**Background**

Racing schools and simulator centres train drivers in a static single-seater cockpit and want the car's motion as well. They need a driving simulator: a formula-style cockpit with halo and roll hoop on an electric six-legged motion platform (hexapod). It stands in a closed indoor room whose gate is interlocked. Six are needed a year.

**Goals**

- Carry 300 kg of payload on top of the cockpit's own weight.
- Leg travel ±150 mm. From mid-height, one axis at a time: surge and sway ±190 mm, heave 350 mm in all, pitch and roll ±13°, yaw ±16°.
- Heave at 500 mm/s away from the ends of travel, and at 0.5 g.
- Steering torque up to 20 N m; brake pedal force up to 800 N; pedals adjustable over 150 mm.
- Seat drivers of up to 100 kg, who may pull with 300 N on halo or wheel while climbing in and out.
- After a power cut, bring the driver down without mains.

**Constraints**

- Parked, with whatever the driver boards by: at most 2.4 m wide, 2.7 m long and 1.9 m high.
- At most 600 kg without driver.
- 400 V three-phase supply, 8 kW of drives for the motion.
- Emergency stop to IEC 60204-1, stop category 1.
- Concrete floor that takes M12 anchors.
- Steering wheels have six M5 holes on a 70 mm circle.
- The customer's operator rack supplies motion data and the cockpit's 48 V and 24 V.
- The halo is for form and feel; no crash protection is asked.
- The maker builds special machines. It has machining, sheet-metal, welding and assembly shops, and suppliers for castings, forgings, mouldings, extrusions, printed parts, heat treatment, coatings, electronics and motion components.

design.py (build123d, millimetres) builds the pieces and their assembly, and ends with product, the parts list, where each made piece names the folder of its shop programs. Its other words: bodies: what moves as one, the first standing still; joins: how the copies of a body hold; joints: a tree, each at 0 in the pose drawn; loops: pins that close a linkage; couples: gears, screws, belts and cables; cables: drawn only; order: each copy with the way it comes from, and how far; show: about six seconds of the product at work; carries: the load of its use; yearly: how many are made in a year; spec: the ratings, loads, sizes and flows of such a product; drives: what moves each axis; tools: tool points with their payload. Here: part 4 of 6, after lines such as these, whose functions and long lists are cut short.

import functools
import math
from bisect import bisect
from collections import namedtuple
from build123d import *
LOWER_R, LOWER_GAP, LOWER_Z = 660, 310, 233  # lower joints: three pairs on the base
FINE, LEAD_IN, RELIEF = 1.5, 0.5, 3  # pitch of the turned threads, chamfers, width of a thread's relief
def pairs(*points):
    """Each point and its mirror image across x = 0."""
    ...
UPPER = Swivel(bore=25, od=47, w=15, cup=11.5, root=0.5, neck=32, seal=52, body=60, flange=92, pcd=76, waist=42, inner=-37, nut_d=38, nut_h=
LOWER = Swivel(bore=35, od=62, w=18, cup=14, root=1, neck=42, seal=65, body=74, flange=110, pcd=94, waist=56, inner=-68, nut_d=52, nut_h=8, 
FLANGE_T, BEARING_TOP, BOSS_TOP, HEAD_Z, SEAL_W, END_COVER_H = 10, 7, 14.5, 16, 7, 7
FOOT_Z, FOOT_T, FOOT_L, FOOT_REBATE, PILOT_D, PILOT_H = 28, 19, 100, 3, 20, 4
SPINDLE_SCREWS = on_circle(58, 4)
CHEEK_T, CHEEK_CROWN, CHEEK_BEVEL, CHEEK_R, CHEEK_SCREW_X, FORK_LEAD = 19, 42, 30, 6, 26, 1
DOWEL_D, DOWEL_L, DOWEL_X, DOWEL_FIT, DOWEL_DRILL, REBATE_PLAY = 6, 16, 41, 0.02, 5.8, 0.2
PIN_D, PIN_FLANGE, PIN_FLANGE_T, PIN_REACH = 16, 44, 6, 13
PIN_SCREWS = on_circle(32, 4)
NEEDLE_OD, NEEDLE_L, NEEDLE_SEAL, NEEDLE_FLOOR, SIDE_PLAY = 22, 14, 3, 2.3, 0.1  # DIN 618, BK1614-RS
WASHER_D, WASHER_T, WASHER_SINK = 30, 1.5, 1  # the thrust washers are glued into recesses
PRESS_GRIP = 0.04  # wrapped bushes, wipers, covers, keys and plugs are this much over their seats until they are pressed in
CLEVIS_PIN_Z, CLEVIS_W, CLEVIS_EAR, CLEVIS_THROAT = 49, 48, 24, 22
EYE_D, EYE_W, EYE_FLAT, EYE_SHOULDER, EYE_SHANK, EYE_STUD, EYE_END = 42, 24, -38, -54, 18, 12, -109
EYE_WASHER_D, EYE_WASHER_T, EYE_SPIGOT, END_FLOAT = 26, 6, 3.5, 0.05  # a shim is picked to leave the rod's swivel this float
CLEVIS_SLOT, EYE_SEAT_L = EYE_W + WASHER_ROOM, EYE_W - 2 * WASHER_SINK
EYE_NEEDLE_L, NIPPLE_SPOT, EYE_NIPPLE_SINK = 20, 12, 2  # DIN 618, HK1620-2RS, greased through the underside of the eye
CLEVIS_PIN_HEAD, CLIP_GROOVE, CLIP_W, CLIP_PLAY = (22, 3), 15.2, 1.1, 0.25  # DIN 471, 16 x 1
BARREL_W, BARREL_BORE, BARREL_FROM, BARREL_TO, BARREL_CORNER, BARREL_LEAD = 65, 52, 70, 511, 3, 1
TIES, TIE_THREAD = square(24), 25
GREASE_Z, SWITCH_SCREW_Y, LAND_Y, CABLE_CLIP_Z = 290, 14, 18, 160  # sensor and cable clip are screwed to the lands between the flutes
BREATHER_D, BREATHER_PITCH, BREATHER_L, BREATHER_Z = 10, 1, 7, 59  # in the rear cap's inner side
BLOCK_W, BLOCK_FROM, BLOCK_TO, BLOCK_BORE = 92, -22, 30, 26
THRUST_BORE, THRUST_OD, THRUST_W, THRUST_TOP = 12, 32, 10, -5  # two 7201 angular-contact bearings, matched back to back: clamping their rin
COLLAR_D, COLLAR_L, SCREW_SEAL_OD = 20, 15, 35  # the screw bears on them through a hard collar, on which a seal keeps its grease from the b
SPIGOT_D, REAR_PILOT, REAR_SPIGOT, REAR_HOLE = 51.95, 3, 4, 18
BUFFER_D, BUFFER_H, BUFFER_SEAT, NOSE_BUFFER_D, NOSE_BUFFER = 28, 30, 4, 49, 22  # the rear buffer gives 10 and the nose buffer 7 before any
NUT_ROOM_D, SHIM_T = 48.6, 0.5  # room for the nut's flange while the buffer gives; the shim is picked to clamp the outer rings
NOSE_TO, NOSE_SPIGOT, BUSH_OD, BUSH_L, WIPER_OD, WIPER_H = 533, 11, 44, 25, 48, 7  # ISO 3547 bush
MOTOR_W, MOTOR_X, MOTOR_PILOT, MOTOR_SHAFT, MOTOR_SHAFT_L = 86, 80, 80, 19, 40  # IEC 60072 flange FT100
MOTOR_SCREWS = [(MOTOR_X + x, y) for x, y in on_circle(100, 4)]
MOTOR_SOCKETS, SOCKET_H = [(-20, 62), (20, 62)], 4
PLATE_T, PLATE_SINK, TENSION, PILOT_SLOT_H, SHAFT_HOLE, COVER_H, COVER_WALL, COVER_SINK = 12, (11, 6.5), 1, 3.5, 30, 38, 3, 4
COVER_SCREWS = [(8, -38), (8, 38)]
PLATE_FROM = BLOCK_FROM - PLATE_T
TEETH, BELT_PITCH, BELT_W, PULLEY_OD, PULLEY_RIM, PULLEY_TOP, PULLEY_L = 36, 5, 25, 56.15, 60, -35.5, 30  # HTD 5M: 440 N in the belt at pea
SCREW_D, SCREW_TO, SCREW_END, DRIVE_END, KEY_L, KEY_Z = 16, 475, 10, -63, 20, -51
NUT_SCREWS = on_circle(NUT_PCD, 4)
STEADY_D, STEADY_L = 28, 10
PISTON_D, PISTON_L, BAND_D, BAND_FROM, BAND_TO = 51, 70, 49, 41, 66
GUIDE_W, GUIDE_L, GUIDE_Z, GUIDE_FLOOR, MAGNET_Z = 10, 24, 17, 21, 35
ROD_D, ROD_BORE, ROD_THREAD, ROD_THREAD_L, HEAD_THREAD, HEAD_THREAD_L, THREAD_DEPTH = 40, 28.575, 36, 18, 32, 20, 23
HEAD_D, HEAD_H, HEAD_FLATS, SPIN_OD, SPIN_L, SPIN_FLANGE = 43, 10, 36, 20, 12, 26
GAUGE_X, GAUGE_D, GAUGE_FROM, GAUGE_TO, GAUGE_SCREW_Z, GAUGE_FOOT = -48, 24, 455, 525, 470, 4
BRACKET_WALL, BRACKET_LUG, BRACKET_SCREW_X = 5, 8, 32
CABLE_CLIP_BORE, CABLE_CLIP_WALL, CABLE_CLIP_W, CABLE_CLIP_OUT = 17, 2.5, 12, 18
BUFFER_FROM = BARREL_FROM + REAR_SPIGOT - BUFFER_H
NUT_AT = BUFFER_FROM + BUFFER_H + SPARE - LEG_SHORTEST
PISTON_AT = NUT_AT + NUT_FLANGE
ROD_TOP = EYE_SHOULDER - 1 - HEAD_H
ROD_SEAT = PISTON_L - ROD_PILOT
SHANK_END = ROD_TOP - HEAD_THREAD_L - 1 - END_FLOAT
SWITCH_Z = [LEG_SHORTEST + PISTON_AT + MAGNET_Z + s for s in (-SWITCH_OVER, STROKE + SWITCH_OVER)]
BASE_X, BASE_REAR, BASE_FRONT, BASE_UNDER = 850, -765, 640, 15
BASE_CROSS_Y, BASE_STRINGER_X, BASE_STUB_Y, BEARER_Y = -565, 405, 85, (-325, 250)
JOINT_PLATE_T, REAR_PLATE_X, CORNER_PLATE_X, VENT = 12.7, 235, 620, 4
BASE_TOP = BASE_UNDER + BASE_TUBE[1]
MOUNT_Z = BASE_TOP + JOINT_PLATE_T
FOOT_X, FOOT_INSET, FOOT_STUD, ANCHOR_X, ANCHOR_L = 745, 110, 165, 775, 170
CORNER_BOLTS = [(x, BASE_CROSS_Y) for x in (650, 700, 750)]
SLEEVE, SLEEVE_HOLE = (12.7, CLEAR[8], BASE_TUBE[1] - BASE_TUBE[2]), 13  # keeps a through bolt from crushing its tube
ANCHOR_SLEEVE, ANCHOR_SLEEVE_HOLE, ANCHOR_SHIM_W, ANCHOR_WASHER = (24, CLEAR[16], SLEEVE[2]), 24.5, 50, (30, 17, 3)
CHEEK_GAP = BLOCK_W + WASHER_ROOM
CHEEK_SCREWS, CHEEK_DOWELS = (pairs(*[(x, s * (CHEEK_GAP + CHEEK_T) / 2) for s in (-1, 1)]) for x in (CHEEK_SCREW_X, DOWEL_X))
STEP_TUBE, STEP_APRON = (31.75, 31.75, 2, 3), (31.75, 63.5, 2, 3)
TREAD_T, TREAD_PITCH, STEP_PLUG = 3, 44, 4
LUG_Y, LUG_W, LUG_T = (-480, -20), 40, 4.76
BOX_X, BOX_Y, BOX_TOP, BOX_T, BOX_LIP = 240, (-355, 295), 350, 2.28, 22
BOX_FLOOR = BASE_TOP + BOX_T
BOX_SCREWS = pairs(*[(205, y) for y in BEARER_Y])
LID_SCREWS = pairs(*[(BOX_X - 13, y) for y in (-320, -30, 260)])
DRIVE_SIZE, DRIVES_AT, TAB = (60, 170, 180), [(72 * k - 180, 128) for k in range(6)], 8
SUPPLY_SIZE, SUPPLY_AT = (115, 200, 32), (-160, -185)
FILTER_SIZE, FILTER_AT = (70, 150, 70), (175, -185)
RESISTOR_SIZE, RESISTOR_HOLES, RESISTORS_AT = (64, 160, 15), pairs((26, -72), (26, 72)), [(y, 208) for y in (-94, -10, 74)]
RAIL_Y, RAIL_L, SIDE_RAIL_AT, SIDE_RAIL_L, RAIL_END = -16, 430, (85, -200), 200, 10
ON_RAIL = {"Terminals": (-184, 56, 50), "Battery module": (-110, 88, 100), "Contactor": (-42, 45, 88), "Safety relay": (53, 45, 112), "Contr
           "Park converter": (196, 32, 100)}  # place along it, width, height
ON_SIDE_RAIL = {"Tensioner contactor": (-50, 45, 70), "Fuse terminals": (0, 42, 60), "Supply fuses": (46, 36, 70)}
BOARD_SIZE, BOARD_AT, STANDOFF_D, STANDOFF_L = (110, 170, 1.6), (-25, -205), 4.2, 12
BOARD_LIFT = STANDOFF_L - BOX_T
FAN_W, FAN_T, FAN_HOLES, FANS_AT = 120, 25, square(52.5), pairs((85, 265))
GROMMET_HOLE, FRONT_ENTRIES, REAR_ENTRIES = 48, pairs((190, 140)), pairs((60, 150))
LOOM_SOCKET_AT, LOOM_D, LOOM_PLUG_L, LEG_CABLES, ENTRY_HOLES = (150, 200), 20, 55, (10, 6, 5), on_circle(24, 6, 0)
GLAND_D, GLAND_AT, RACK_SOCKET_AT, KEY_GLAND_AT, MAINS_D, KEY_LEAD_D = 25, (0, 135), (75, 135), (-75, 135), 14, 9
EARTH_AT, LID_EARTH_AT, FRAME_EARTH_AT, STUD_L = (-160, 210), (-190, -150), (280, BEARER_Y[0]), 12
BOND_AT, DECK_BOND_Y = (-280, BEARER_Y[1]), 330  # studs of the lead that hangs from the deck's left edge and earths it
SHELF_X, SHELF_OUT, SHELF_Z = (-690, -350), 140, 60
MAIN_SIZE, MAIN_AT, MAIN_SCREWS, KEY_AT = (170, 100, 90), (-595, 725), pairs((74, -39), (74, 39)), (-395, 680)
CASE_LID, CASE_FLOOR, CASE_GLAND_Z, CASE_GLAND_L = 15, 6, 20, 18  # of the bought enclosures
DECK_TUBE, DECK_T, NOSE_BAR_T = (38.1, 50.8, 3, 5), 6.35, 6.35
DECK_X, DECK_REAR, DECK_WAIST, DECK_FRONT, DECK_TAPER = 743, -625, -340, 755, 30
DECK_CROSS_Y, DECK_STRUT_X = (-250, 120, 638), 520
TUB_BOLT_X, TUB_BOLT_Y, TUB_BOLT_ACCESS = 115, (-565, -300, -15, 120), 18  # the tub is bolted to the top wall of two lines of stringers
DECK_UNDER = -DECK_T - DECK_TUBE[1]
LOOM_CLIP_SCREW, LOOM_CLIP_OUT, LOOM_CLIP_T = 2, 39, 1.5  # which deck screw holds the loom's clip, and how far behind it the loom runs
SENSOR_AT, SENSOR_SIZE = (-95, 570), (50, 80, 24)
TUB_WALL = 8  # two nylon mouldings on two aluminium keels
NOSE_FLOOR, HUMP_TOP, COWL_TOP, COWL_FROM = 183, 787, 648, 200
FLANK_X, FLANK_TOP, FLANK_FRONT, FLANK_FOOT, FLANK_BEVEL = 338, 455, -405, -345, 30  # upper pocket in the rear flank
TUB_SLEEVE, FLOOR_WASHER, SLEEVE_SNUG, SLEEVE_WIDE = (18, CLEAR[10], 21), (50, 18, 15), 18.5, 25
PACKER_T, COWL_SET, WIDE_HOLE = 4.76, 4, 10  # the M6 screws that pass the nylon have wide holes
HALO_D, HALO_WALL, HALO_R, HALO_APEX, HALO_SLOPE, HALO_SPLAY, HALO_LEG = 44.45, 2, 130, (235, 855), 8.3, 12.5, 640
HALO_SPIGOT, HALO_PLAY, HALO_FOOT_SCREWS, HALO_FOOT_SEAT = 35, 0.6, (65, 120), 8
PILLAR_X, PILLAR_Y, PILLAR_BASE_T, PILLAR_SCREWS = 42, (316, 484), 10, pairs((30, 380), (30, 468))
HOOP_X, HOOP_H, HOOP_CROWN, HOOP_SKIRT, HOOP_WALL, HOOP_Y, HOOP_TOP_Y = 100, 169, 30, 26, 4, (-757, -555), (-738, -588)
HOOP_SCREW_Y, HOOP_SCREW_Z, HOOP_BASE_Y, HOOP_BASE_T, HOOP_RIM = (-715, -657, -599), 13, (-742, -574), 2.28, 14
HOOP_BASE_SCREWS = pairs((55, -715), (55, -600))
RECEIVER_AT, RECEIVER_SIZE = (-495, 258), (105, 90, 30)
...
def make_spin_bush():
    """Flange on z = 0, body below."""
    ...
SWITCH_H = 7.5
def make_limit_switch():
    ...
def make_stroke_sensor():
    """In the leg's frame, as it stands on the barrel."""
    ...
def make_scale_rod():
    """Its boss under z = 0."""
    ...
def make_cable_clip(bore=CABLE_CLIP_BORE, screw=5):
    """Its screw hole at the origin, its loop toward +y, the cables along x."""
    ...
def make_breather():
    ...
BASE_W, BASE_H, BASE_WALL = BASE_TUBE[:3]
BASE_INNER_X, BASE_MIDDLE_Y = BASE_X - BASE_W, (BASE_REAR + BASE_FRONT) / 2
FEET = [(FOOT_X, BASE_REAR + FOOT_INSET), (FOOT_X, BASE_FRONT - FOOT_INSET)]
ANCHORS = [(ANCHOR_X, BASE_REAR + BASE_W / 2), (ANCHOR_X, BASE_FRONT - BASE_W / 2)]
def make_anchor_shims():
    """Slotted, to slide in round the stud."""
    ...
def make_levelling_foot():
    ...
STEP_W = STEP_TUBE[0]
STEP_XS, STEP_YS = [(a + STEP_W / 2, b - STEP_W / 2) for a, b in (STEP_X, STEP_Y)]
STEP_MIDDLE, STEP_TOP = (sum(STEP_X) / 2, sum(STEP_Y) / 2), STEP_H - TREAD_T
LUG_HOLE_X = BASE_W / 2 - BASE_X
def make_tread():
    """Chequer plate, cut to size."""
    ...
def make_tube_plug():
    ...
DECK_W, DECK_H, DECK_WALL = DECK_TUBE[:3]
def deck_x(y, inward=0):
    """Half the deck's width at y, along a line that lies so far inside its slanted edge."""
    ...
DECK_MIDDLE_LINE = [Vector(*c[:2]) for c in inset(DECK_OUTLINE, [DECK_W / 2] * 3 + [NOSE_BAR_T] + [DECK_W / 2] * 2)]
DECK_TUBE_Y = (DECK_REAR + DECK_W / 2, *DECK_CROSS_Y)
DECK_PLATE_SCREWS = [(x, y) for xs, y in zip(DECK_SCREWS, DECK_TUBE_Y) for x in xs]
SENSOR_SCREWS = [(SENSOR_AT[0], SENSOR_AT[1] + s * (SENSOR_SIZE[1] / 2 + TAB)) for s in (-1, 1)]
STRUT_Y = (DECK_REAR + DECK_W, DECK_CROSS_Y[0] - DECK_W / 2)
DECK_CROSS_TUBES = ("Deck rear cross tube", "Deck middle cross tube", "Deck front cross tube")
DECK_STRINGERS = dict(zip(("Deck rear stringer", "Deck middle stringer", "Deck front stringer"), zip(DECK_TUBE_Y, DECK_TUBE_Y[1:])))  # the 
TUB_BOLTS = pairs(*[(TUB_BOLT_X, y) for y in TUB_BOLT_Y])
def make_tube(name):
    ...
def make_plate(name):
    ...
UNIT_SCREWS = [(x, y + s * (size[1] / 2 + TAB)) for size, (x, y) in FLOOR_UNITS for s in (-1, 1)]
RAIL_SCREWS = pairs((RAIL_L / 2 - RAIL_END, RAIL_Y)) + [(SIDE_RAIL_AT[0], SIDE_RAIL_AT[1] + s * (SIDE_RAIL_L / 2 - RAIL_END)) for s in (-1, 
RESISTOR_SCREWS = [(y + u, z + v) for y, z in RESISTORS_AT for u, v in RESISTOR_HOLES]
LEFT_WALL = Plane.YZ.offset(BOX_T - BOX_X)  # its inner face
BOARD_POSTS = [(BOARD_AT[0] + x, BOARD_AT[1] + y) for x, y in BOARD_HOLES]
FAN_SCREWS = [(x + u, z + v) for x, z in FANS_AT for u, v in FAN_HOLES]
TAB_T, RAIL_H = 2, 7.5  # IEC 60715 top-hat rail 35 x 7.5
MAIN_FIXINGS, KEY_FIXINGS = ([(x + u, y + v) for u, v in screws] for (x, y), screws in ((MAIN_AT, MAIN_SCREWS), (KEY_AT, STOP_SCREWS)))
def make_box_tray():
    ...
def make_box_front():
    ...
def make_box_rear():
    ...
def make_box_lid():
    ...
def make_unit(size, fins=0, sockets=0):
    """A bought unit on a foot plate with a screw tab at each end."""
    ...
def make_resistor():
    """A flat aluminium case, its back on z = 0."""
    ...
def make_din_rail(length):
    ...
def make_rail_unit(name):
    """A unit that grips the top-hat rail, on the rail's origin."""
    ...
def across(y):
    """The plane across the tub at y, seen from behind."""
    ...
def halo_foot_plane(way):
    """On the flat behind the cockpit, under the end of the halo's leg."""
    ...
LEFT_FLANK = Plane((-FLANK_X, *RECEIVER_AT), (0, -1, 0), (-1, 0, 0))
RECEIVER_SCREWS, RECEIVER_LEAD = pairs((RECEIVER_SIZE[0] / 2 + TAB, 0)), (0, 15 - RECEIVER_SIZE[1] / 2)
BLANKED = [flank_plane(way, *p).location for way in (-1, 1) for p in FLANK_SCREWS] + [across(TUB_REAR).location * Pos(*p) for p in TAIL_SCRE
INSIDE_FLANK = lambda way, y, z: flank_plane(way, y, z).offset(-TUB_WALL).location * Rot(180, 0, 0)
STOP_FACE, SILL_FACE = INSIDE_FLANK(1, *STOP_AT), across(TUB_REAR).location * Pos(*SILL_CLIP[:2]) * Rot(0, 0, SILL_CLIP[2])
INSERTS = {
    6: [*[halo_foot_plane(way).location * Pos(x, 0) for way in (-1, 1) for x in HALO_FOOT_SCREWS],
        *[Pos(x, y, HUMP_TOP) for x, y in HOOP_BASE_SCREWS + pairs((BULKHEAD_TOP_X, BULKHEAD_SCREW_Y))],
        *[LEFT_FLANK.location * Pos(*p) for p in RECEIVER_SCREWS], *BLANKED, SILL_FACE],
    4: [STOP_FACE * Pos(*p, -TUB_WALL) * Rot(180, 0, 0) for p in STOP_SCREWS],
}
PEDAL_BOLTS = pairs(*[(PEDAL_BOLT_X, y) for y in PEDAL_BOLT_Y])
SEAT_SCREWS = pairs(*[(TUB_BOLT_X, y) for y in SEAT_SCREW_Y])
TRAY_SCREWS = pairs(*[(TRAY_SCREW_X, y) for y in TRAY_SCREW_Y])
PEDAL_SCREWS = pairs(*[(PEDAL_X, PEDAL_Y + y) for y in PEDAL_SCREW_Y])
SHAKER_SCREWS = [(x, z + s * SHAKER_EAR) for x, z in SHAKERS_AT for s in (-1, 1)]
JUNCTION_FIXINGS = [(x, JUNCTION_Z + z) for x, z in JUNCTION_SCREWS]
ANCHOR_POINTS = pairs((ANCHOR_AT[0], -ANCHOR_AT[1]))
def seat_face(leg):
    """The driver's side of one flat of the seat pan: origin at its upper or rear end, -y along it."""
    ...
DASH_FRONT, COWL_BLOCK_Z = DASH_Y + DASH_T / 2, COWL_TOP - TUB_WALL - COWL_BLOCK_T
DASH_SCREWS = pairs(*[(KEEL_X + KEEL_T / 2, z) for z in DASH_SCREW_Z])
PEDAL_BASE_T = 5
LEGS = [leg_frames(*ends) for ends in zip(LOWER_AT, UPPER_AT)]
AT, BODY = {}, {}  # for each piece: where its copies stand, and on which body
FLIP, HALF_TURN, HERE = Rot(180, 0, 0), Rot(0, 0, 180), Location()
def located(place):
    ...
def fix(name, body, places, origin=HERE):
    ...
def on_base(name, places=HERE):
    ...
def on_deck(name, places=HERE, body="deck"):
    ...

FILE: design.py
def on_legs(name, link, places=HERE):
    """A function for places is given the side of the leg, along its y, that looks inward."""
    for k, leg in enumerate(LEGS, 1):
        fix(name, link if link in ("base", "deck") else f"{link} {k}", places(leg["inward"]) if callable(places) else places, leg[link])


def spots(points, plane):
    return [located(plane) * Pos(*p) for p in points]


def up_by(z):
    return Pos(0, 0, z)


def both_sides(*places):
    return [turn * located(p) for turn in (HERE, HALF_TURN) for p in places]


def left_and_right(z, thickness):
    """A plate as drawn, and the same plate turned over to the left."""
    return [up_by(z), up_by(z + thickness) * Rot(0, 180, 0)]


# swivels
CARTRIDGES = {
    LOWER: ("Yoke housing", "Yoke bearing cup", "Yoke bearing cone", "Yoke seal", "Yoke nut", "Yoke end cover", "Yoke nipple", "Yoke bolt"),
    UPPER: ("Swivel housing", "Taper bearing cup", "Taper bearing cone", "Swivel seal", "Swivel nut", "Swivel end cover", "Swivel nipple", "Housing screw"),
}
for swivel, fixed, turning in ((LOWER, "base", "yoke"), (UPPER, "deck", "clevis")):
    housing, cup, cone, seal, nut, cover, nipple, screw = CARTRIDGES[swivel]
    seats = [up_by(BEARING_TOP - swivel.w), under(swivel.inner + swivel.w)]
    on_legs(housing, fixed)
    on_legs(cup, fixed, seats)
    on_legs(cone, turning, seats)
    on_legs(seal, fixed, under(BEARING_TOP + SEAL_W))
    on_legs(nut, turning, under(swivel.inner))
    on_legs(cover, fixed, up_by(housing_end(swivel)))
    on_legs(nipple, fixed, nipple_face(swivel))
    on_legs(screw, fixed, spots(housing_screws(swivel), top(FLANGE_T)))
# yokes
YOKE_PIN_Z, CHEEK_OUT, BLOCK_RECESS = LOWER_Z - MOUNT_Z, CHEEK_GAP / 2 + CHEEK_T, BLOCK_W / 2 - WASHER_SINK
on_legs("Yoke spindle", "yoke")
on_legs("Yoke foot", "yoke", up_by(FOOT_Z))

on_legs("Spindle screw", "yoke", spots(SPINDLE_SCREWS, top(FOOT_Z + FOOT_T - FOOT_SINKS[8][1])))
on_legs("Cheek dowel", "yoke", spots(CHEEK_DOWELS, top(FOOT_Z + FOOT_T - FOOT_REBATE - DOWEL_L / 2)))
on_legs("Yoke cheek", "yoke", both_sides(side(-1, CHEEK_GAP / 2, YOKE_PIN_Z)))
on_legs("Cheek screw", "yoke", spots(CHEEK_SCREWS, under(FOOT_Z + FOOT_SINKS[10][1])))
on_legs("Trunnion pin", "yoke", both_sides(side(-1, CHEEK_OUT, YOKE_PIN_Z)))
on_legs("Pin screw", "yoke", both_sides(*spots(PIN_SCREWS, side(-1, CHEEK_OUT + PIN_FLANGE_T, YOKE_PIN_Z))))
on_legs("Trunnion nipple", "yoke", both_sides(side(-1, CHEEK_OUT + PIN_FLANGE_T, YOKE_PIN_Z)))
on_legs("Trunnion needles", "yoke", both_sides(side(-1, BLOCK_RECESS - NEEDLE_L, YOKE_PIN_Z)))
# cylinders
MOTOR = Pos(MOTOR_X, 0, BLOCK_FROM)
THRUST_SEATS = [up_by(BEARINGS_FROM), up_by(BEARINGS_FROM + THRUST_W)]
for name in ("Trunnion block", "Barrel", "Nose cap", "Motor plate"):
    on_legs(name, "barrel")
on_legs("Rear cap", "barrel", lambda inward: HERE if inward > 0 else HALF_TURN)
on_legs("Trunnion bearing cup", "barrel", both_sides(side(-1, BLOCK_RECESS - NEEDLE_L)))
on_legs("Trunnion washer", "barrel", both_sides(side(-1, BLOCK_RECESS)))
on_legs("Thrust bearing outer", "barrel", THRUST_SEATS)
on_legs("Bearing shim", "barrel", under(BEARINGS_FROM))
on_legs("Screw seal", "barrel")
on_legs("Rear buffer", "barrel", up_by(BUFFER_FROM))
on_legs("Nose buffer", "barrel", up_by(NOSE_FROM - NOSE_BUFFER))
on_legs("Rod bush", "barrel", up_by(NOSE_FROM))
on_legs("Rod wiper", "barrel", up_by(NOSE_TO - WIPER_H))
on_legs("Tie screw", "barrel", spots(TIES, under(PLATE_FROM + PLATE_SINK[1])))
on_legs("Nose screw", "barrel", spots(TIES, top(NOSE_TO - NOSE_SINK[1])))
on_legs("Grease plug", "barrel", both_sides(side(1, BARREL_W / 2, GREASE_Z)))
on_legs("Breather", "barrel", lambda inward: side(inward, BARREL_W / 2, BREATHER_Z))
on_legs("Limit switch", "barrel", [radial(-1, BARREL_W / 2, z) for z in SWITCH_Z])
on_legs("Switch screw", "barrel", [radial(-1, BARREL_W / 2 + SWITCH_H, z).location * Pos(0, SWITCH_SCREW_Y) for z in SWITCH_Z])
on_legs("Stroke sensor", "barrel")
on_legs("Stroke sensor screw", "barrel", spots(pairs((LAND_Y, GAUGE_SCREW_Z)), BARREL_BELLY.offset(GAUGE_FOOT)))
CLIP_FACE = lambda inward, out=0: Plane((-BARREL_W / 2 - out, inward * LAND_Y, CABLE_CLIP_Z), (0, 0, inward), (-1, 0, 0))
on_legs("Cable clip", "barrel", CLIP_FACE)
on_legs("Cable clip screw", "barrel", lambda inward: CLIP_FACE(inward, CABLE_CLIP_WALL))
on_legs("Servo motor", "barrel", MOTOR)
on_legs("Motor screw", "barrel", spots(MOTOR_SCREWS, under(PLATE_FROM + PLATE_SINK[1])))
on_legs("Motor plug", "barrel", spots(MOTOR_SOCKETS, MOTOR * Plane.YZ.offset(MOTOR_W / 2 + SOCKET_H).location))
on_legs("Belt", "barrel", up_by(PULLEY_TOP - PULLEY_L / 2))
on_legs("Belt cover", "barrel", under(PLATE_FROM))
on_legs("Cover screw", "barrel", spots(COVER_SCREWS, under(PLATE_FROM - COVER_H + COVER_SINK)))
on_legs("Motor shaft", "rotor", MOTOR)
on_legs("Ball screw", "screw")
on_legs("Screw collar", "screw", up_by(THRUST_TOP))
on_legs("Thrust bearing inner", "screw", THRUST_SEATS)
on_legs("Screw lock nut", "screw", under(BEARINGS_FROM))
on_legs("Screw steady", "screw", up_by(SCREW_TO))
on_legs("Steady circlip", "screw", up_by(SCREW_TO + STEADY_L + SIDE_PLAY))
for link, word, x, (shaft, key, depth) in (("screw", "Screw", 0, SCREW_KEY), ("rotor", "Motor", MOTOR_X, MOTOR_KEY)):
    on_legs(f"{word} pulley", link, Pos(x, 0, PULLEY_TOP))
    on_legs(f"{word} key", link, Pos(x, 0) * key_plane(shaft, depth, KEY_Z).location)
    on_legs(f"{word} taper bush", link, Pos(x, 0, PULLEY_TOP))
on_legs("Ball nut", "rod", up_by(NUT_AT))
on_legs("Nut screw", "rod", spots(NUT_SCREWS, under(NUT_AT)))
on_legs("Piston", "rod", up_by(PISTON_AT))
on_legs("Piston nipple", "rod", [up_by(PISTON_AT) * plane.location for plane in PISTON_NIPPLES])
on_legs("Guide band", "rod", up_by(PISTON_AT) * Rot(0, 0, 45))  # its gap lies between the barrel's grooves
on_legs("Guide key", "rod", both_sides(radial(1, GUIDE_FLOOR, PISTON_AT + GUIDE_Z)))
on_legs("Switch magnet", "rod", radial(-1, PISTON_D / 2 - 3.5, PISTON_AT + MAGNET_Z))
on_legs("Rod", "rod", up_by(PISTON_AT + ROD_SEAT))
on_legs("Rod head", "rod", up_by(ROD_TOP))
on_legs("Spin bush", "rod", [up_by(ROD_TOP + HEAD_H), under(ROD_TOP - HEAD_THREAD_L)])
on_legs("Sensor bracket", "rod", up_by(ROD_TOP))
on_legs("Bracket screw", "rod", spots([(BRACKET_SCREW_X, 0)], side(1, BRACKET_LUG, ROD_TOP + HEAD_H / 2)))
on_legs("Bracket nut", "rod", spots([(BRACKET_SCREW_X, 0)], side(-1, BRACKET_LUG, ROD_TOP + HEAD_H / 2)))
on_legs("Scale rod", "rod", Pos(GAUGE_X, 0, ROD_TOP))
on_legs("Scale rod screw", "rod", Pos(GAUGE_X, 0, ROD_TOP + HEAD_H))
on_legs("Rod eye", "eye")
on_legs("Eye shim", "eye", under(EYE_SEAT_Z))
on_legs("Eye washer", "eye", under(SHANK_END))
on_legs("Eye nut", "eye", under(SHANK_END - EYE_WASHER_T))
on_legs("Eye bearing cup", "eye", side(1, -EYE_NEEDLE_L / 2))
on_legs("Clevis washer", "eye", both_sides(side(-1, EYE_SEAT_L / 2)))
on_legs("Eye nipple", "eye", EYE_NIPPLE)
on_legs("Clevis", "clevis")
on_legs("Eye needles", "clevis", side(1, -EYE_NEEDLE_L / 2, CLEVIS_PIN_Z))
on_legs("Clevis pin", "clevis", side(1, CLEVIS_W / 2, CLEVIS_PIN_Z))
on_legs("Pin circlip", "clevis", side(-1, CLEVIS_W / 2 + CLIP_PLAY, CLEVIS_PIN_Z))

# base
RAILS_Z, ALONG_Y, UPRIGHT = BASE_UNDER + BASE_H / 2, Rot(0, 0, 90), Rot(0, 90, 0)
on_base("Base end rail", [Pos(0, BASE_REAR + BASE_W / 2, RAILS_Z), Pos(0, BASE_FRONT - BASE_W / 2, RAILS_Z) * HALF_TURN])
on_base("Base right rail", Pos(BASE_X - BASE_W / 2, BASE_MIDDLE_Y, RAILS_Z) * ALONG_Y)
on_base("Base left rail", Pos(BASE_W / 2 - BASE_X, BASE_MIDDLE_Y, RAILS_Z) * ALONG_Y * HALF_TURN)
on_base("Base cross tube", Pos(0, BASE_CROSS_Y, RAILS_Z) * HALF_TURN)
on_base("Base stringer", [Pos(*p, RAILS_Z) * ALONG_Y for p in pairs((BASE_STRINGER_X, (BASE_CROSS_Y + BASE_FRONT - BASE_W / 2) / 2))])
on_base("Base stub", spots(pairs(((BASE_STRINGER_X + BASE_W / 2 + BASE_INNER_X) / 2, BASE_STUB_Y)), top(RAILS_Z)))
on_base("Box bearer", [Pos(0, y, RAILS_Z) for y in BEARER_Y])
on_base("Rear joint plate", up_by(BASE_TOP))
on_base("Front joint plate", left_and_right(BASE_TOP, JOINT_PLATE_T))
on_base("Corner plate", left_and_right(BASE_TOP, JOINT_PLATE_T))
on_base("Corner bolt", spots(pairs(*CORNER_BOLTS), top(MOUNT_Z)))
on_base("Corner nut", [p * FLIP for p in spots(pairs(*CORNER_BOLTS), top(BASE_UNDER))])
on_base("Floor plate", [end * p for end in (Pos(0, BASE_REAR), Pos(0, BASE_FRONT) * HALF_TURN) for p in left_and_right(0, JOINT_PLATE_T)])
on_base("Levelling foot", spots(pairs(*FEET), top(JOINT_PLATE_T)))
on_base("Anchor stud", spots(pairs(*ANCHORS), top(ANCHOR_L + LEAD_IN)))
on_base("Foot nut", spots(pairs(*FEET), top(MOUNT_Z)))
on_base("Anchor shims", [Pos(x, y, JOINT_PLATE_T) * (HALF_TURN if y > 0 else HERE) for x, y in pairs(*ANCHORS)])
for name, z in (("Anchor sleeve", BASE_UNDER + BASE_WALL), ("Anchor washer", MOUNT_Z), ("Anchor nut", MOUNT_Z + ANCHOR_WASHER[2])):
    on_base(name, spots(pairs(*ANCHORS), top(z)))
# step
STEP_CORNERS, APRON_Z, LOW_RAIL_Z = [(x, y) for x in STEP_XS for y in STEP_YS], STEP_TOP - STEP_APRON[1] / 2, BASE_TOP - STEP_W / 2
on_base("Step leg", [Pos(x, y, (STEP_TOP + STEP_PLUG) / 2) * UPRIGHT for x, y in STEP_CORNERS])
on_base("Step plug", spots(STEP_CORNERS, HERE))
on_base("Step long apron", [Pos(x, STEP_MIDDLE[1], APRON_Z) * ALONG_Y * turn for x, turn in zip(STEP_XS, (HALF_TURN, HERE))])
on_base("Step long rail", [Pos(x, STEP_MIDDLE[1], LOW_RAIL_Z) * ALONG_Y * Rot(-90, 0, 0) for x in STEP_XS])
on_base("Step short apron", [Pos(STEP_MIDDLE[0], y, APRON_Z) * turn for y, turn in zip(STEP_YS, (HERE, HALF_TURN))])
on_base("Step short rail", [Pos(STEP_MIDDLE[0], y, LOW_RAIL_Z) * Rot(-90, 0, 0) for y in (*STEP_YS, STEP_MIDDLE[1])])
on_base("Step post", [Pos(x, STEP_MIDDLE[1], (BASE_TOP + STEP_TOP - STEP_APRON[1]) / 2) * UPRIGHT for x in STEP_XS])
on_base("Step tread", Pos(*STEP_MIDDLE, STEP_TOP))
on_base("Step lug", [Pos(0, y, BASE_TOP) for y in LUG_Y])
on_base("Lug bolt", [Pos(LUG_HOLE_X, y, BASE_UNDER) * FLIP for y in LUG_Y])
on_base("Bolt sleeve", spots(pairs(*CORNER_BOLTS) + [(LUG_HOLE_X, y) for y in LUG_Y], top(BASE_UNDER + BASE_WALL)))
on_base("Lug nut", [Pos(LUG_HOLE_X, y, BASE_TOP + LUG_T) for y in LUG_Y])
# drive box
FRONT_PANEL, REAR_PANEL = across(BOX_Y[1]), across(BOX_Y[0] + BOX_T)
BOX_RAIL, SIDE_RAIL = Pos(0, RAIL_Y, BOX_FLOOR), Pos(*SIDE_RAIL_AT, BOX_FLOOR) * ALONG_Y
on_base("Box tray")
on_base("Box front", FRONT_PANEL)
on_base("Box rear", REAR_PANEL)
on_base("Box lid", up_by(BOX_TOP - BOX_T))
on_base("Lid screw", spots(LID_SCREWS, top(BOX_TOP)))
on_base("Box screw", spots(BOX_SCREWS, top(BOX_FLOOR)))
for name, points in (("Servo drive", DRIVES_AT), ("Power supply", [SUPPLY_AT]), ("Mains filter", [FILTER_AT])):
    on_base(name, spots(points, top(BOX_FLOOR)))
on_base("Braking resistor", spots(RESISTORS_AT, LEFT_WALL))
on_base("Resistor screw", [p * FLIP for p in spots(RESISTOR_SCREWS, LEFT_WALL.offset(-BOX_T))])
on_base("Unit screw", spots(UNIT_SCREWS, top(BOX_FLOOR + TAB_T)) + spots(RAIL_SCREWS, top(BOX_FLOOR + 1)))
on_base("Box rivet nut", spots(BOX_SCREWS, top(BASE_TOP)))
on_base("Box clinch nut", [p * FLIP for p in spots(UNIT_SCREWS + RAIL_SCREWS, top(BASE_TOP)) + spots(LID_SCREWS, top(BOX_TOP - 2 * BOX_T))])
on_base("Board standoff", spots(BOARD_POSTS, top(BASE_TOP)))
BOX_STUD, LID_STUD, FRAME_STUDS = REAR_PANEL.location * Pos(*EARTH_AT, BOX_T) * FLIP, Pos(*LID_EARTH_AT, BOX_TOP) * FLIP, spots([FRAME_EARTH_AT, BOND_AT], top(BASE_TOP))
EARTH_SEATS = [BOX_STUD * up_by(BOX_T), LID_STUD * up_by(BOX_T), *[p * up_by(1) for p in FRAME_STUDS]]
on_base("Earth stud", [BOX_STUD, LID_STUD])
on_base("Frame earth stud", FRAME_STUDS)
on_base("Earth tag", EARTH_SEATS)
on_base("Earth nut", [p * up_by(1) for p in EARTH_SEATS])
for name, rail, units in (("Top-hat rail", BOX_RAIL, ON_RAIL), ("Side rail", SIDE_RAIL, ON_SIDE_RAIL)):
    on_base(name, rail)
    for unit, (x, w, _) in units.items():
        on_base(unit, [rail * Pos(x + k * (w + 2), 0) for k in range(2 if unit == "Contactor" else 1)])
on_base("Interface board", Pos(*BOARD_AT, BOX_FLOOR + BOARD_LIFT))
on_base("Board screw", spots(BOARD_POSTS, top(BOX_FLOOR + BOARD_LIFT + BOARD_SIZE[2])))
on_base("Fan", spots(FANS_AT, FRONT_PANEL.offset(BOX_T)))
on_base("Fan screw", [p * FLIP for p in spots(FAN_SCREWS, FRONT_PANEL)])
on_base("Fan nut", spots(FAN_SCREWS, FRONT_PANEL.offset(BOX_T + FAN_T)))
on_base("Cable entry", spots(FRONT_ENTRIES, FRONT_PANEL) + spots(REAR_ENTRIES, REAR_PANEL))
LOOM_SOCKET = REAR_PANEL.location * Pos(*LOOM_SOCKET_AT, BOX_T)
on_base("Loom socket", LOOM_SOCKET)
on_base("Loom plug", LOOM_SOCKET)
on_base("Rack socket", FRONT_PANEL.location * Pos(*RACK_SOCKET_AT) * FLIP)
on_base("Mains gland", side(1, BOX_Y[1], GLAND_AT[1]))
on_base("Key gland", FRONT_PANEL.location * Pos(*KEY_GLAND_AT) * FLIP)
on_base("Gland nut", [*spots([GLAND_AT, RACK_SOCKET_AT, KEY_GLAND_AT], FRONT_PANEL.offset(BOX_T)), LOOM_SOCKET * up_by(-BOX_T) * FLIP])
MAIN_SWITCH, KEY_SWITCH = spots([MAIN_AT, KEY_AT], top(SHELF_Z + LUG_T))
on_base("Switch shelf", up_by(SHELF_Z))
on_base("Main switch", MAIN_SWITCH)
on_base("Main switch handle", MAIN_SWITCH * up_by(MAIN_SIZE[2]))
on_base("Lowering switch", KEY_SWITCH)
on_base("Lowering key", KEY_SWITCH * up_by(STOP_H))
on_base("Shelf screw", spots(MAIN_FIXINGS + KEY_FIXINGS, top(SHELF_Z + LUG_T + CASE_FLOOR)))

# deck
FRAME = up_by(DECK_UNDER + DECK_H / 2)
on_deck("Deck rear tube", FRAME * Pos(0, DECK_TUBE_Y[0]))
for name, k, turn in (("Deck side tube", 1, 90), ("Deck slant tube", 2, 90 + DECK_TAPER)):
    on_deck(name, [FRAME * over * Pos((DECK_MIDDLE_LINE[k] + DECK_MIDDLE_LINE[k + 1]) / 2) * Rot(0, 0, turn) for over in (HERE, Rot(0, 180, 0))])
for name, y in zip(DECK_CROSS_TUBES, DECK_CROSS_Y):
    on_deck(name, FRAME * Pos(0, y))
on_deck("Deck strut", [FRAME * over * Pos(DECK_STRUT_X, sum(STRUT_Y) / 2) * ALONG_Y for over in (HERE, Rot(0, 180, 0))])
for name, ends in DECK_STRINGERS.items():
    on_deck(name, [FRAME * Pos(*p) * ALONG_Y for p in pairs((TUB_BOLT_X, sum(ends) / 2))])
on_deck("Deck joint plate", left_and_right(DECK_UNDER, JOINT_PLATE_T))
on_deck("Deck nose plate", up_by(DECK_UNDER))
on_deck("Deck nose bar", up_by(DECK_UNDER) * across(DECK_FRONT).location)
DECK_STUD = Pos(-deck_x(DECK_BOND_Y, DECK_W / 2), DECK_BOND_Y, DECK_UNDER) * FLIP
for k, name in enumerate(("Frame earth stud", "Earth tag", "Earth nut")):
    on_deck(name, DECK_STUD * up_by(k))
on_deck("Deck plate", up_by(-DECK_T))
on_deck("Deck rivet nut", spots(DECK_PLATE_SCREWS, top(-DECK_T)))
on_deck("Deck screw", [Pos(*p, LOOM_CLIP_T * (i == LOOM_CLIP_SCREW)) for i, p in enumerate(DECK_PLATE_SCREWS)])
on_deck("Loom clip", Pos(*DECK_PLATE_SCREWS[LOOM_CLIP_SCREW]))
on_deck("Motion sensor", Pos(*SENSOR_AT))
on_deck("Sensor plug", Pos(*SENSOR_AT, SENSOR_SIZE[2]))
on_deck("Sensor screw", spots(SENSOR_SCREWS, top(TAB_T)))
# tub
HALO_FEET = [halo_foot_plane(way) for way in (-1, 1)]
for name in ("Tub cell", "Tub nose", "Left splice", "Right splice", "Halo pillar", "Seat pan", "Seat bulkhead", "Harness"):
    on_deck(name)
on_deck("Insert", INSERTS[6])
on_deck("Stop insert", INSERTS[4])
on_deck("Blanking screw", BLANKED)
on_deck("Tub bolt", [Pos(x, y, -DECK_T - DECK_WALL) * FLIP for x, y in TUB_BOLTS])
on_deck("Tub sleeve", spots(TUB_BOLTS, HERE))
on_deck("Floor washer", spots(TUB_BOLTS, top(TUB_SLEEVE[2] - FLOOR_WASHER[2])))
on_deck("Halo", Pos(0, *HALO_APEX) * Rot(HALO_SLOPE, 0, 0))
on_deck("Halo foot", HALO_FEET)
on_deck("Halo screw", [p.location * Pos(x, 0, HALO_FOOT_SEAT) for p in HALO_FEET for x in HALO_FOOT_SCREWS])
on_deck("Pillar screw", spots(PILLAR_SCREWS, top(COWL_TOP + PILLAR_BASE_T)))
on_deck("Roll hoop", up_by(HUMP_TOP))
on_deck("Hoop base", up_by(HUMP_TOP))
on_deck("Hoop base screw", spots(HOOP_BASE_SCREWS, top(HUMP_TOP + HOOP_BASE_T)))
HOOP_FIXINGS = [Plane((way * HOOP_X, y, HUMP_TOP + HOOP_SCREW_Z), z_dir=(way, 0, 0)).location for way in (-1, 1) for y in HOOP_SCREW_Y]
on_deck("Hoop screw", HOOP_FIXINGS)
on_deck("Hoop clinch nut", [p * up_by(-HOOP_WALL - HOOP_BASE_T) * FLIP for p in HOOP_FIXINGS])
on_deck("Receiver", LEFT_FLANK)
on_deck("Receiver screw", spots(RECEIVER_SCREWS, LEFT_FLANK.offset(3)))
# seat
WEB, WEB_FRONT = across(BULKHEAD_Y), lambda points, out=0: [side(1, BULKHEAD_Y + SEAT_T + out, z).location * Pos(x, 0) for x, z in points]
on_deck("Floor rail", spots(pairs((TUB_BOLT_X, 0)), top(SEAT_Z - RAIL_T)))
on_deck("Seat screw", spots(SEAT_SCREWS, top(SEAT_Z + PAN_T)) + spots(pairs((TUB_BOLT_X, BULKHEAD_SCREW_Y)), top(SEAT_Z + SEAT_T)))
on_deck("Bulkhead packer", Pos(0, BULKHEAD_SCREW_Y, HUMP_TOP))
on_deck("Bulkhead top screw", spots(pairs((BULKHEAD_TOP_X, BULKHEAD_SCREW_Y)), top(BULKHEAD_TOP + SEAT_T)))
for name, x, thickness in (("Keel", KEEL_X, KEEL_T), ("Back rib", TUB_BOLT_X - SEAT_T / 2, SEAT_T), ("Seat side", SEAT_W / 2, SIDE_T), ("Edge trim", SEAT_W / 2, SIDE_T), ("Side pad", SEAT_W / 2 - SIDE_PAD_T, SIDE_PAD_T)):
    on_deck(name, [Plane.YZ.offset(-x - thickness), Plane.YZ.offset(x)])
on_deck("Seat back screw", WEB_FRONT(SEAT_TOP_SCREWS, PAN_T))
on_deck("Seat nut", spots(SEAT_TOP_SCREWS, WEB))
on_deck("Belt tensioner", spots([(0, STRAP_Z)], WEB))
on_deck("Shaker", spots(SHAKERS_AT, WEB))
on_deck("Bulkhead screw", WEB_FRONT(TENSIONER_SCREWS + SHAKER_SCREWS + JUNCTION_FIXINGS))
on_deck("Back pad", seat_face(1))
on_deck("Seat pad", up_by(SEAT_Z + PAN_T))
on_deck("Thigh pad", seat_face(3))
on_deck("Head pad", WEB_FRONT([(0, HEAD_PAD_Z)]))
on_deck("Harness fitting", [seat_face(1).location * Pos(0, -ANCHOR_AT[1]) * turn for turn in (HALF_TURN, HERE)])
on_deck("Harness bolt", spots(ANCHOR_POINTS, seat_face(1).offset(FITTING_T)))
for name, behind in (("Harness backing", PAN_T), ("Harness nut", PAN_T + BACKING[2])):
    on_deck(name, [p * FLIP for p in spots(ANCHOR_POINTS, seat_face(1).offset(-behind))])
# cockpit wiring
JUNCTION = WEB.location * Pos(0, JUNCTION_Z)
COCKPIT_SOCKET = JUNCTION * Pos(JUNCTION_SOCKET_X, 0, JUNCTION_SIZE[2])
ON_WEB = [p * Rot(0, 0, 90) for p in spots(WEB_CLIPS, WEB)]
ON_KEEL = [Pos(RAIL_CLIP[0] - TUB_BOLT_X, RAIL_CLIP[1], SEAT_Z) * ALONG_Y,
           *[Plane((-KEEL_X - KEEL_T, y, z), (0, 1, 0), (-1, 0, 0)).location * Rot(0, 0, -slope) for y, z, slope in KEEL_CLIPS]]
IN_POCKET = lambda way, y, z, along: Plane((way * (FLANK_X - TUB_WALL), y, z), along, (-way, 0, 0)).location
TIED = {"stop": [IN_POCKET(1, -450, 400, (0, 1, 0)), INSIDE_FLANK(1, -250, 430), INSIDE_FLANK(1, -90, 450)], "receiver": [IN_POCKET(-1, RECEIVER_AT[0], 330, (0, 0, -1))],
        "servo": [INSIDE_FLANK(-1, 600, z) * Rot(0, 0, -90) for z in (320, 470)], "pedals": [Pos(-62, y, NOSE_FLOOR + TUB_WALL) * ALONG_Y for y in (660, 860, 1060)]}
on_deck("Junction box", JUNCTION)
on_deck("Cockpit socket", COCKPIT_SOCKET)
on_deck("Cockpit plug", COCKPIT_SOCKET)
for name, places in (("Sill clip", [SILL_FACE]), ("Bulkhead clip", ON_WEB), ("Keel clip", ON_KEEL)):
    on_deck(name, places)
    on_deck(f"{name} screw", [p * up_by(CABLE_CLIP_WALL) for p in places])
on_deck("Bulkhead clinch nut", WEB_FRONT(WEB_CLIPS))
on_deck("Tie mount", [p for places in TIED.values() for p in places])
# steering
STEERING = across(DASH_FRONT).location * Pos(0, COLUMN_Z)

DASH_FACE, COLUMN = STEERING * up_by(DASH_T), STEERING * up_by(COLUMN_OUT)
WHEEL = COLUMN * up_by(COLUMN_L + RELEASE_L)
on_deck("Steering servo", STEERING)
on_deck("Dash bulkhead", across(DASH_FRONT))
on_deck("Cowl block", up_by(COWL_BLOCK_Z))
on_deck("Dash screw", spots(DASH_SCREWS, across(DASH_FRONT - DASH_T)))
on_deck("Cowl screw", spots(COWL_SCREWS, across(DASH_FRONT - DASH_T)))
on_deck("Servo screw", spots(SERVO_SCREWS, DASH_FACE))
on_deck("Stop station", STOP_FACE)
on_deck("Stop button", STOP_FACE * up_by(STOP_H))
on_deck("Stop screw", spots(STOP_SCREWS, STOP_FACE * up_by(CASE_FLOOR)))
for name, places in (("Steering shaft", STEERING), ("Steering column", COLUMN), ("Column set screw", COLUMN * side(1, SHAFT_FLAT + COLUMN_SET_L, COLUMN_SET_Z).location),
                     ("Column pinch screw", [COLUMN * side(1, PINCH_SEAT, z).location * Pos(x, 0) for x, z in PINCH_SCREWS]),
                     ("Quick release", COLUMN * up_by(COLUMN_L)), ("Hub screw", [COLUMN * Pos(*p, COLUMN_L - HUB_T) * FLIP for p in HUB_SCREWS]), ("Wheel plate", WHEEL),
                     ("Wheel screw", spots(WHEEL_SCREWS, WHEEL * up_by(WHEEL_T))), ("Wheel grip", [WHEEL * up_by(WHEEL_T / 2) * over * Pos(GRIP_X, 8) for over in (HERE, Rot(0, 180, 0))]),
                     ("Wheel display", WHEEL * up_by(WHEEL_T)), ("Shift paddles", WHEEL), ("Display screw", [WHEEL * Pos(*p, -6) * FLIP for p in DISPLAY_SCREWS])):
    on_deck(name, places, "wheel")
# pedals
PEDALS = {"Brake": (Pos(-PEDAL_X, PEDAL_Y, TRAY_Z + TRAY_T), BRAKE_TRAVEL), "Throttle": (Pos(PEDAL_X, PEDAL_Y, TRAY_Z + TRAY_T), THROTTLE_TRAVEL)}
on_deck("Pedal rail", left_and_right(TRAY_Z - RAIL_T, RAIL_T)[::-1])
on_deck("Pedal rail packer", left_and_right(NOSE_FLOOR + TUB_WALL, PACKER_T)[::-1])
on_deck("Pedal rail bolt", [Pos(x, y, NOSE_FLOOR) * FLIP for x, y in PEDAL_BOLTS])
on_deck("Pedal tray", up_by(TRAY_Z))
on_deck("Tray screw", spots(TRAY_SCREWS, top(TRAY_Z + TRAY_T)))
on_deck("Pedal screw", spots(PEDAL_SCREWS, top(TRAY_Z + TRAY_T + PEDAL_BASE_T)))
for name, (place, _) in PEDALS.items():
    on_deck(f"{name} frame", place)
    on_deck(f"{name} pedal", place, name.lower())


def copies(name, piece):
    return [place * piece for place in AT[name]]


if __name__ == "__main__":
    assembly = Compound(children=[
        *copies("Base end rail", make_tube("Base end rail")),  # Base end rail
        *copies("Base right rail", make_tube("Base right rail")),  # Base right rail
        *copies("Base left rail", make_tube("Base left rail")),  # Base left rail
        *copies("Base cross tube", make_tube("Base cross tube")),  # Base cross tube
        *copies("Base stringer", make_tube("Base stringer")),  # Base stringer
        *copies("Base stub", make_tube("Base stub")),  # Base stub
        *copies("Box bearer", make_tube("Box bearer")),  # Box bearer
        *copies("Step leg", make_tube("Step leg")),  # Step leg
        *copies("Step long apron", make_tube("Step long apron")),  # Step long apron
        *copies("Step short apron", make_tube("Step short apron")),  # Step short apron
        *copies("Step long rail", make_tube("Step long rail")),  # Step long rail
        *copies("Step short rail", make_tube("Step short rail")),  # Step short rail
        *copies("Step post", make_tube("Step post")),  # Step post
        *copies("Deck rear tube", make_tube("Deck rear tube")),  # Deck rear tube
        *copies("Deck side tube", make_tube("Deck side tube")),  # Deck side tube
        *copies("Deck slant tube", make_tube("Deck slant tube")),  # Deck slant tube
        *copies("Deck strut", make_tube("Deck strut")),  # Deck strut
        *copies("Deck rear cross tube", make_tube("Deck rear cross tube")),  # Deck rear cross tube
        *copies("Deck middle cross tube", make_tube("Deck middle cross tube")),  # Deck middle cross tube
        *copies("Deck front cross tube", make_tube("Deck front cross tube")),  # Deck front cross tube
        *copies("Deck rear stringer", make_tube("Deck rear stringer")),  # Deck rear stringer
        *copies("Deck middle stringer", make_tube("Deck middle stringer")),  # Deck middle stringer
        *copies("Deck front stringer", make_tube("Deck front stringer")),  # Deck front stringer
        *copies("Rear joint plate", make_plate("Rear joint plate")),  # Rear joint plate
        *copies("Front joint plate", make_plate("Front joint plate")),  # Front joint plate
        *copies("Corner plate", make_plate("Corner plate")),  # Corner plate
        *copies("Floor plate", make_plate("Floor plate")),  # Floor plate
        *copies("Step lug", make_plate("Step lug")),  # Step lug
        *copies("Deck joint plate", make_plate("Deck joint plate")),  # Deck joint plate
        *copies("Deck nose plate", make_plate("Deck nose plate")),  # Deck nose plate
        *copies("Deck nose bar", make_plate("Deck nose bar")),  # Deck nose bar
        *copies("Corner bolt", make_hex_bolt(8, 100)),  # Corner bolt
        *copies("Corner nut", make_nut(8)),  # Corner nut
        *copies("Lug bolt", make_hex_bolt(8, 90)),  # Lug bolt
        *copies("Lug nut", make_nut(8)),  # Lug nut
        *copies("Bolt sleeve", make_ring(*SLEEVE)),  # Bolt sleeve
        *copies("Levelling foot", make_levelling_foot()),  # Levelling foot
        *copies("Anchor stud", make_threaded_rod(16, ANCHOR_L)),  # Anchor stud
        *copies("Anchor shims", make_anchor_shims()),  # Anchor shims
        *copies("Anchor sleeve", make_ring(*ANCHOR_SLEEVE)),  # Anchor sleeve
        *copies("Anchor washer", make_ring(*ANCHOR_WASHER)),  # Anchor washer
        *copies("Anchor nut", make_nut(16, True)),  # Anchor nut
        *copies("Foot nut", make_nut(16)),  # Foot nut
        *copies("Step plug", make_tube_plug()),  # Step plug
        *copies("Step tread", make_tread()),  # Step tread
        *copies("Swivel housing", make_housing(UPPER)),  # Swivel housing
        *copies("Housing screw", make_cap_screw(8, 20)),  # Housing screw
        *copies("Taper bearing cup", make_taper_cup(UPPER)),  # Taper bearing cup
        *copies("Taper bearing cone", make_taper_cone(UPPER)),  # Taper bearing cone
        *copies("Swivel nut", make_slotted_nut(UPPER.bore, UPPER.nut_d, UPPER.nut_h)),  # Swivel nut
        *copies("Swivel seal", make_lip_seal(UPPER.neck, UPPER.seal)),  # Swivel seal
        *copies("Swivel end cover", make_end_cover(UPPER)),  # Swivel end cover
        *copies("Swivel nipple", make_grease_nipple()),  # Swivel nipple
        *copies("Yoke housing", make_housing(LOWER)),  # Yoke housing
        *copies("Yoke bolt", make_hex_bolt(8, 20)),  # Yoke bolt
        *copies("Yoke bearing cup", make_taper_cup(LOWER)),  # Yoke bearing cup
        *copies("Yoke bearing cone", make_taper_cone(LOWER)),  # Yoke bearing cone
        *copies("Yoke nut", make_slotted_nut(LOWER.bore, LOWER.nut_d, LOWER.nut_h)),  # Yoke nut
        *copies("Yoke seal", make_lip_seal(LOWER.neck, LOWER.seal)),  # Yoke seal
        *copies("Yoke end cover", make_end_cover(LOWER)),  # Yoke end cover
        *copies("Yoke nipple", make_grease_nipple()),  # Yoke nipple
        *copies("Yoke spindle", make_yoke_spindle()),  # Yoke spindle
        *copies("Yoke foot", make_yoke_foot()),  # Yoke foot
        *copies("Spindle screw", make_cap_screw(8, 20)),  # Spindle screw
        *copies("Yoke cheek", make_yoke_cheek()),  # Yoke cheek
        *copies("Cheek dowel", make_dowel()),  # Cheek dowel
        *copies("Cheek screw", make_cap_screw(10, 25)),  # Cheek screw
        *copies("Trunnion pin", make_trunnion_pin()),  # Trunnion pin
        *copies("Pin screw", make_cap_screw(5, 16)),  # Pin screw
        *copies("Trunnion nipple", make_grease_nipple()),  # Trunnion nipple
        *copies("Trunnion bearing cup", make_needle_cup(NEEDLE_L, True)),  # Trunnion bearing cup
        *copies("Trunnion needles", make_needles(NEEDLE_L, True)),  # Trunnion needles
        *copies("Trunnion washer", make_ring(WASHER_D, PIN_D + 0.1, WASHER_T)),  # Trunnion washer
        *copies("Trunnion block", make_trunnion_block()),  # Trunnion block
        *copies("Rear cap", make_rear_cap()),  # Rear cap
        *copies("Barrel", make_barrel()),  # Barrel
        *copies("Nose cap", make_nose_cap()),  # Nose cap
        *copies("Motor plate", make_motor_plate()),  # Motor plate
        *copies("Thrust bearing outer", make_ring(THRUST_OD, 25.4, THRUST_W)),  # Thrust bearing outer
        *copies("Thrust bearing inner", make_ring(25.3, THRUST_BORE, THRUST_W)),  # Thrust bearing inner
        *copies("Bearing shim", make_ring(THRUST_OD - 0.1, BLOCK_BORE, SHIM_T)),  # Bearing shim
        *copies("Screw collar", make_screw_collar()),  # Screw collar
        *copies("Screw seal", make_lip_seal(COLLAR_D, SCREW_SEAL_OD)),  # Screw seal
        *copies("Rear buffer", make_ring(BUFFER_D, REAR_HOLE, BUFFER_H)),  # Rear buffer
        *copies("Nose buffer", make_ring(NOSE_BUFFER_D, ROD_D + 1, NOSE_BUFFER)),  # Nose buffer
        *copies("Rod bush", make_ring(BUSH_OD + PRESS_GRIP, ROD_D, BUSH_L)),  # Rod bush
        *copies("Rod wiper", make_wiper()),  # Rod wiper
        *copies("Tie screw", make_cap_screw(6, 120)),  # Tie screw
        *copies("Nose screw", make_cap_screw(6, 30)),  # Nose screw
        *copies("Grease plug", make_button_screw(6, 6)),  # Grease plug
        *copies("Breather", make_breather()),  # Breather
        *copies("Limit switch", make_limit_switch()),  # Limit switch
        *copies("Switch screw", make_cap_screw(3, 12)),  # Switch screw
        *copies("Stroke sensor", make_stroke_sensor()),  # Stroke sensor
        *copies("Scale rod", make_scale_rod()),  # Scale rod
        *copies("Stroke sensor screw", make_cap_screw(4, 10)),  # Stroke sensor screw
        *copies("Scale rod screw", make_cap_screw(4, 16)),  # Scale rod screw
        *copies("Sensor bracket", make_sensor_bracket()),  # Sensor bracket
        *copies("Bracket screw", make_cap_screw(4, 25)),  # Bracket screw
        *copies("Bracket nut", make_nut(4, True)),  # Bracket nut
        *copies("Cable clip", make_cable_clip()),  # Cable clip
        *copies("Cable clip screw", make_button_screw(5, 8)),  # Cable clip screw
        *copies("Servo motor", make_motor()),  # Servo motor
        *copies("Motor shaft", make_motor_shaft()),  # Motor shaft
        *copies("Motor screw", make_cap_screw(6, 16)),  # Motor screw
        *copies("Motor plug", make_motor_plug()),  # Motor plug
        *copies("Belt", make_belt()),  # Belt
        *copies("Belt cover", make_belt_cover()),  # Belt cover
        *copies("Cover screw", make_cap_screw(4, 40)),  # Cover screw
        *copies("Ball screw", make_ball_screw()),  # Ball screw
        *copies("Ball nut", make_ball_nut()),  # Ball nut
        *copies("Screw lock nut", make_slotted_nut(THRUST_BORE, 22, LOCK_NUT_H)),  # Screw lock nut
        *copies("Screw steady", make_screw_steady()),  # Screw steady
        *copies("Steady circlip", make_circlip(SCREW_END - 0.4, 13.4)),  # Steady circlip
        *copies("Screw pulley", make_pulley()),  # Screw pulley
        *copies("Motor pulley", make_pulley()),  # Motor pulley
        *copies("Screw taper bush", make_taper_bush(*SCREW_KEY)),  # Screw taper bush
        *copies("Motor taper bush", make_taper_bush(*MOTOR_KEY)),  # Motor taper bush
        *copies("Screw key", make_key(SCREW_KEY[1])),  # Screw key
        *copies("Motor key", make_key(MOTOR_KEY[1])),  # Motor key
        *copies("Nut screw", make_cap_screw(5, 20)),  # Nut screw
        *copies("Piston", make_piston()),  # Piston
        *copies("Piston nipple", make_grease_nipple()),  # Piston nipple
        *copies("Guide band", make_guide_band()),  # Guide band
        *copies("Guide key", make_guide_key()),  # Guide key
        *copies("Switch magnet", make_ring(6, 0, 3)),  # Switch magnet
        *copies("Rod", make_rod()),  # Rod
        *copies("Rod head", make_rod_head()),  # Rod head
        *copies("Spin bush", make_spin_bush()),  # Spin bush
        *copies("Rod eye", make_rod_eye()),  # Rod eye
        *copies("Eye shim", make_ring(EYE_SHANK - 0.1, EYE_WASHER_BORE, SHIM_T)),  # Eye shim
        *copies("Eye washer", make_eye_washer()),  # Eye washer
        *copies("Eye nut", make_nut(12, True)),  # Eye nut
        *copies("Eye bearing cup", make_needle_cup(EYE_NEEDLE_L, False)),  # Eye bearing cup
        *copies("Eye needles", make_needles(EYE_NEEDLE_L, False)),  # Eye needles
        *copies("Eye nipple", make_grease_nipple()),  # Eye nipple
        *copies("Clevis", make_clevis()),  # Clevis
        *copies("Clevis washer", make_ring(WASHER_D, PIN_D + 0.1, WASHER_T)),  # Clevis washer
        *copies("Clevis pin", make_clevis_pin()),  # Clevis pin
        *copies("Pin circlip", make_circlip(CLIP_GROOVE, 19.6)),  # Pin circlip
        *copies("Box tray", make_box_tray()),  # Box tray
        *copies("Box front", make_box_front()),  # Box front
        *copies("Box rear", make_box_rear()),  # Box rear
        *copies("Box lid", make_box_lid()),  # Box lid
        *copies("Lid screw", make_button_screw(5, 8)),  # Lid screw
        *copies("Box screw", make_button_screw(6, 16)),  # Box screw
        *copies("Box rivet nut", make_rivet_nut()),  # Box rivet nut
        *copies("Box clinch nut", make_clinch_nut(5)),  # Box clinch nut
        *copies("Unit screw", make_button_screw(5, 6)),  # Unit screw
        *copies("Servo drive", make_unit(DRIVE_SIZE, 9, 4)),  # Servo drive
        *copies("Power supply", make_unit(SUPPLY_SIZE, 0, 1)),  # Power supply
        *copies("Mains filter", make_unit(FILTER_SIZE, 0, 2)),  # Mains filter
        *copies("Braking resistor", make_resistor()),  # Braking resistor
        *copies("Resistor screw", make_button_screw(5, 10)),  # Resistor screw
        *copies("Top-hat rail", make_din_rail(RAIL_L)),  # Top-hat rail
        *copies("Side rail", make_din_rail(SIDE_RAIL_L)),  # Side rail
        *copies("Terminals", make_rail_unit("Terminals")),  # Terminals
        *copies("Battery module", make_rail_unit("Battery module")),  # Battery module
        *copies("Park converter", make_rail_unit("Park converter")),  # Park converter
        *copies("Contactor", make_rail_unit("Contactor")),  # Contactor
        *copies("Safety relay", make_rail_unit("Safety relay")),  # Safety relay
        *copies("Controller", make_rail_unit("Controller")),  # Controller

        *copies("Tensioner contactor", make_rail_unit("Tensioner contactor")),  # Tensioner contactor
        *copies("Fuse terminals", make_rail_unit("Fuse terminals")),  # Fuse terminals
        *copies("Supply fuses", make_rail_unit("Supply fuses")),  # Supply fuses
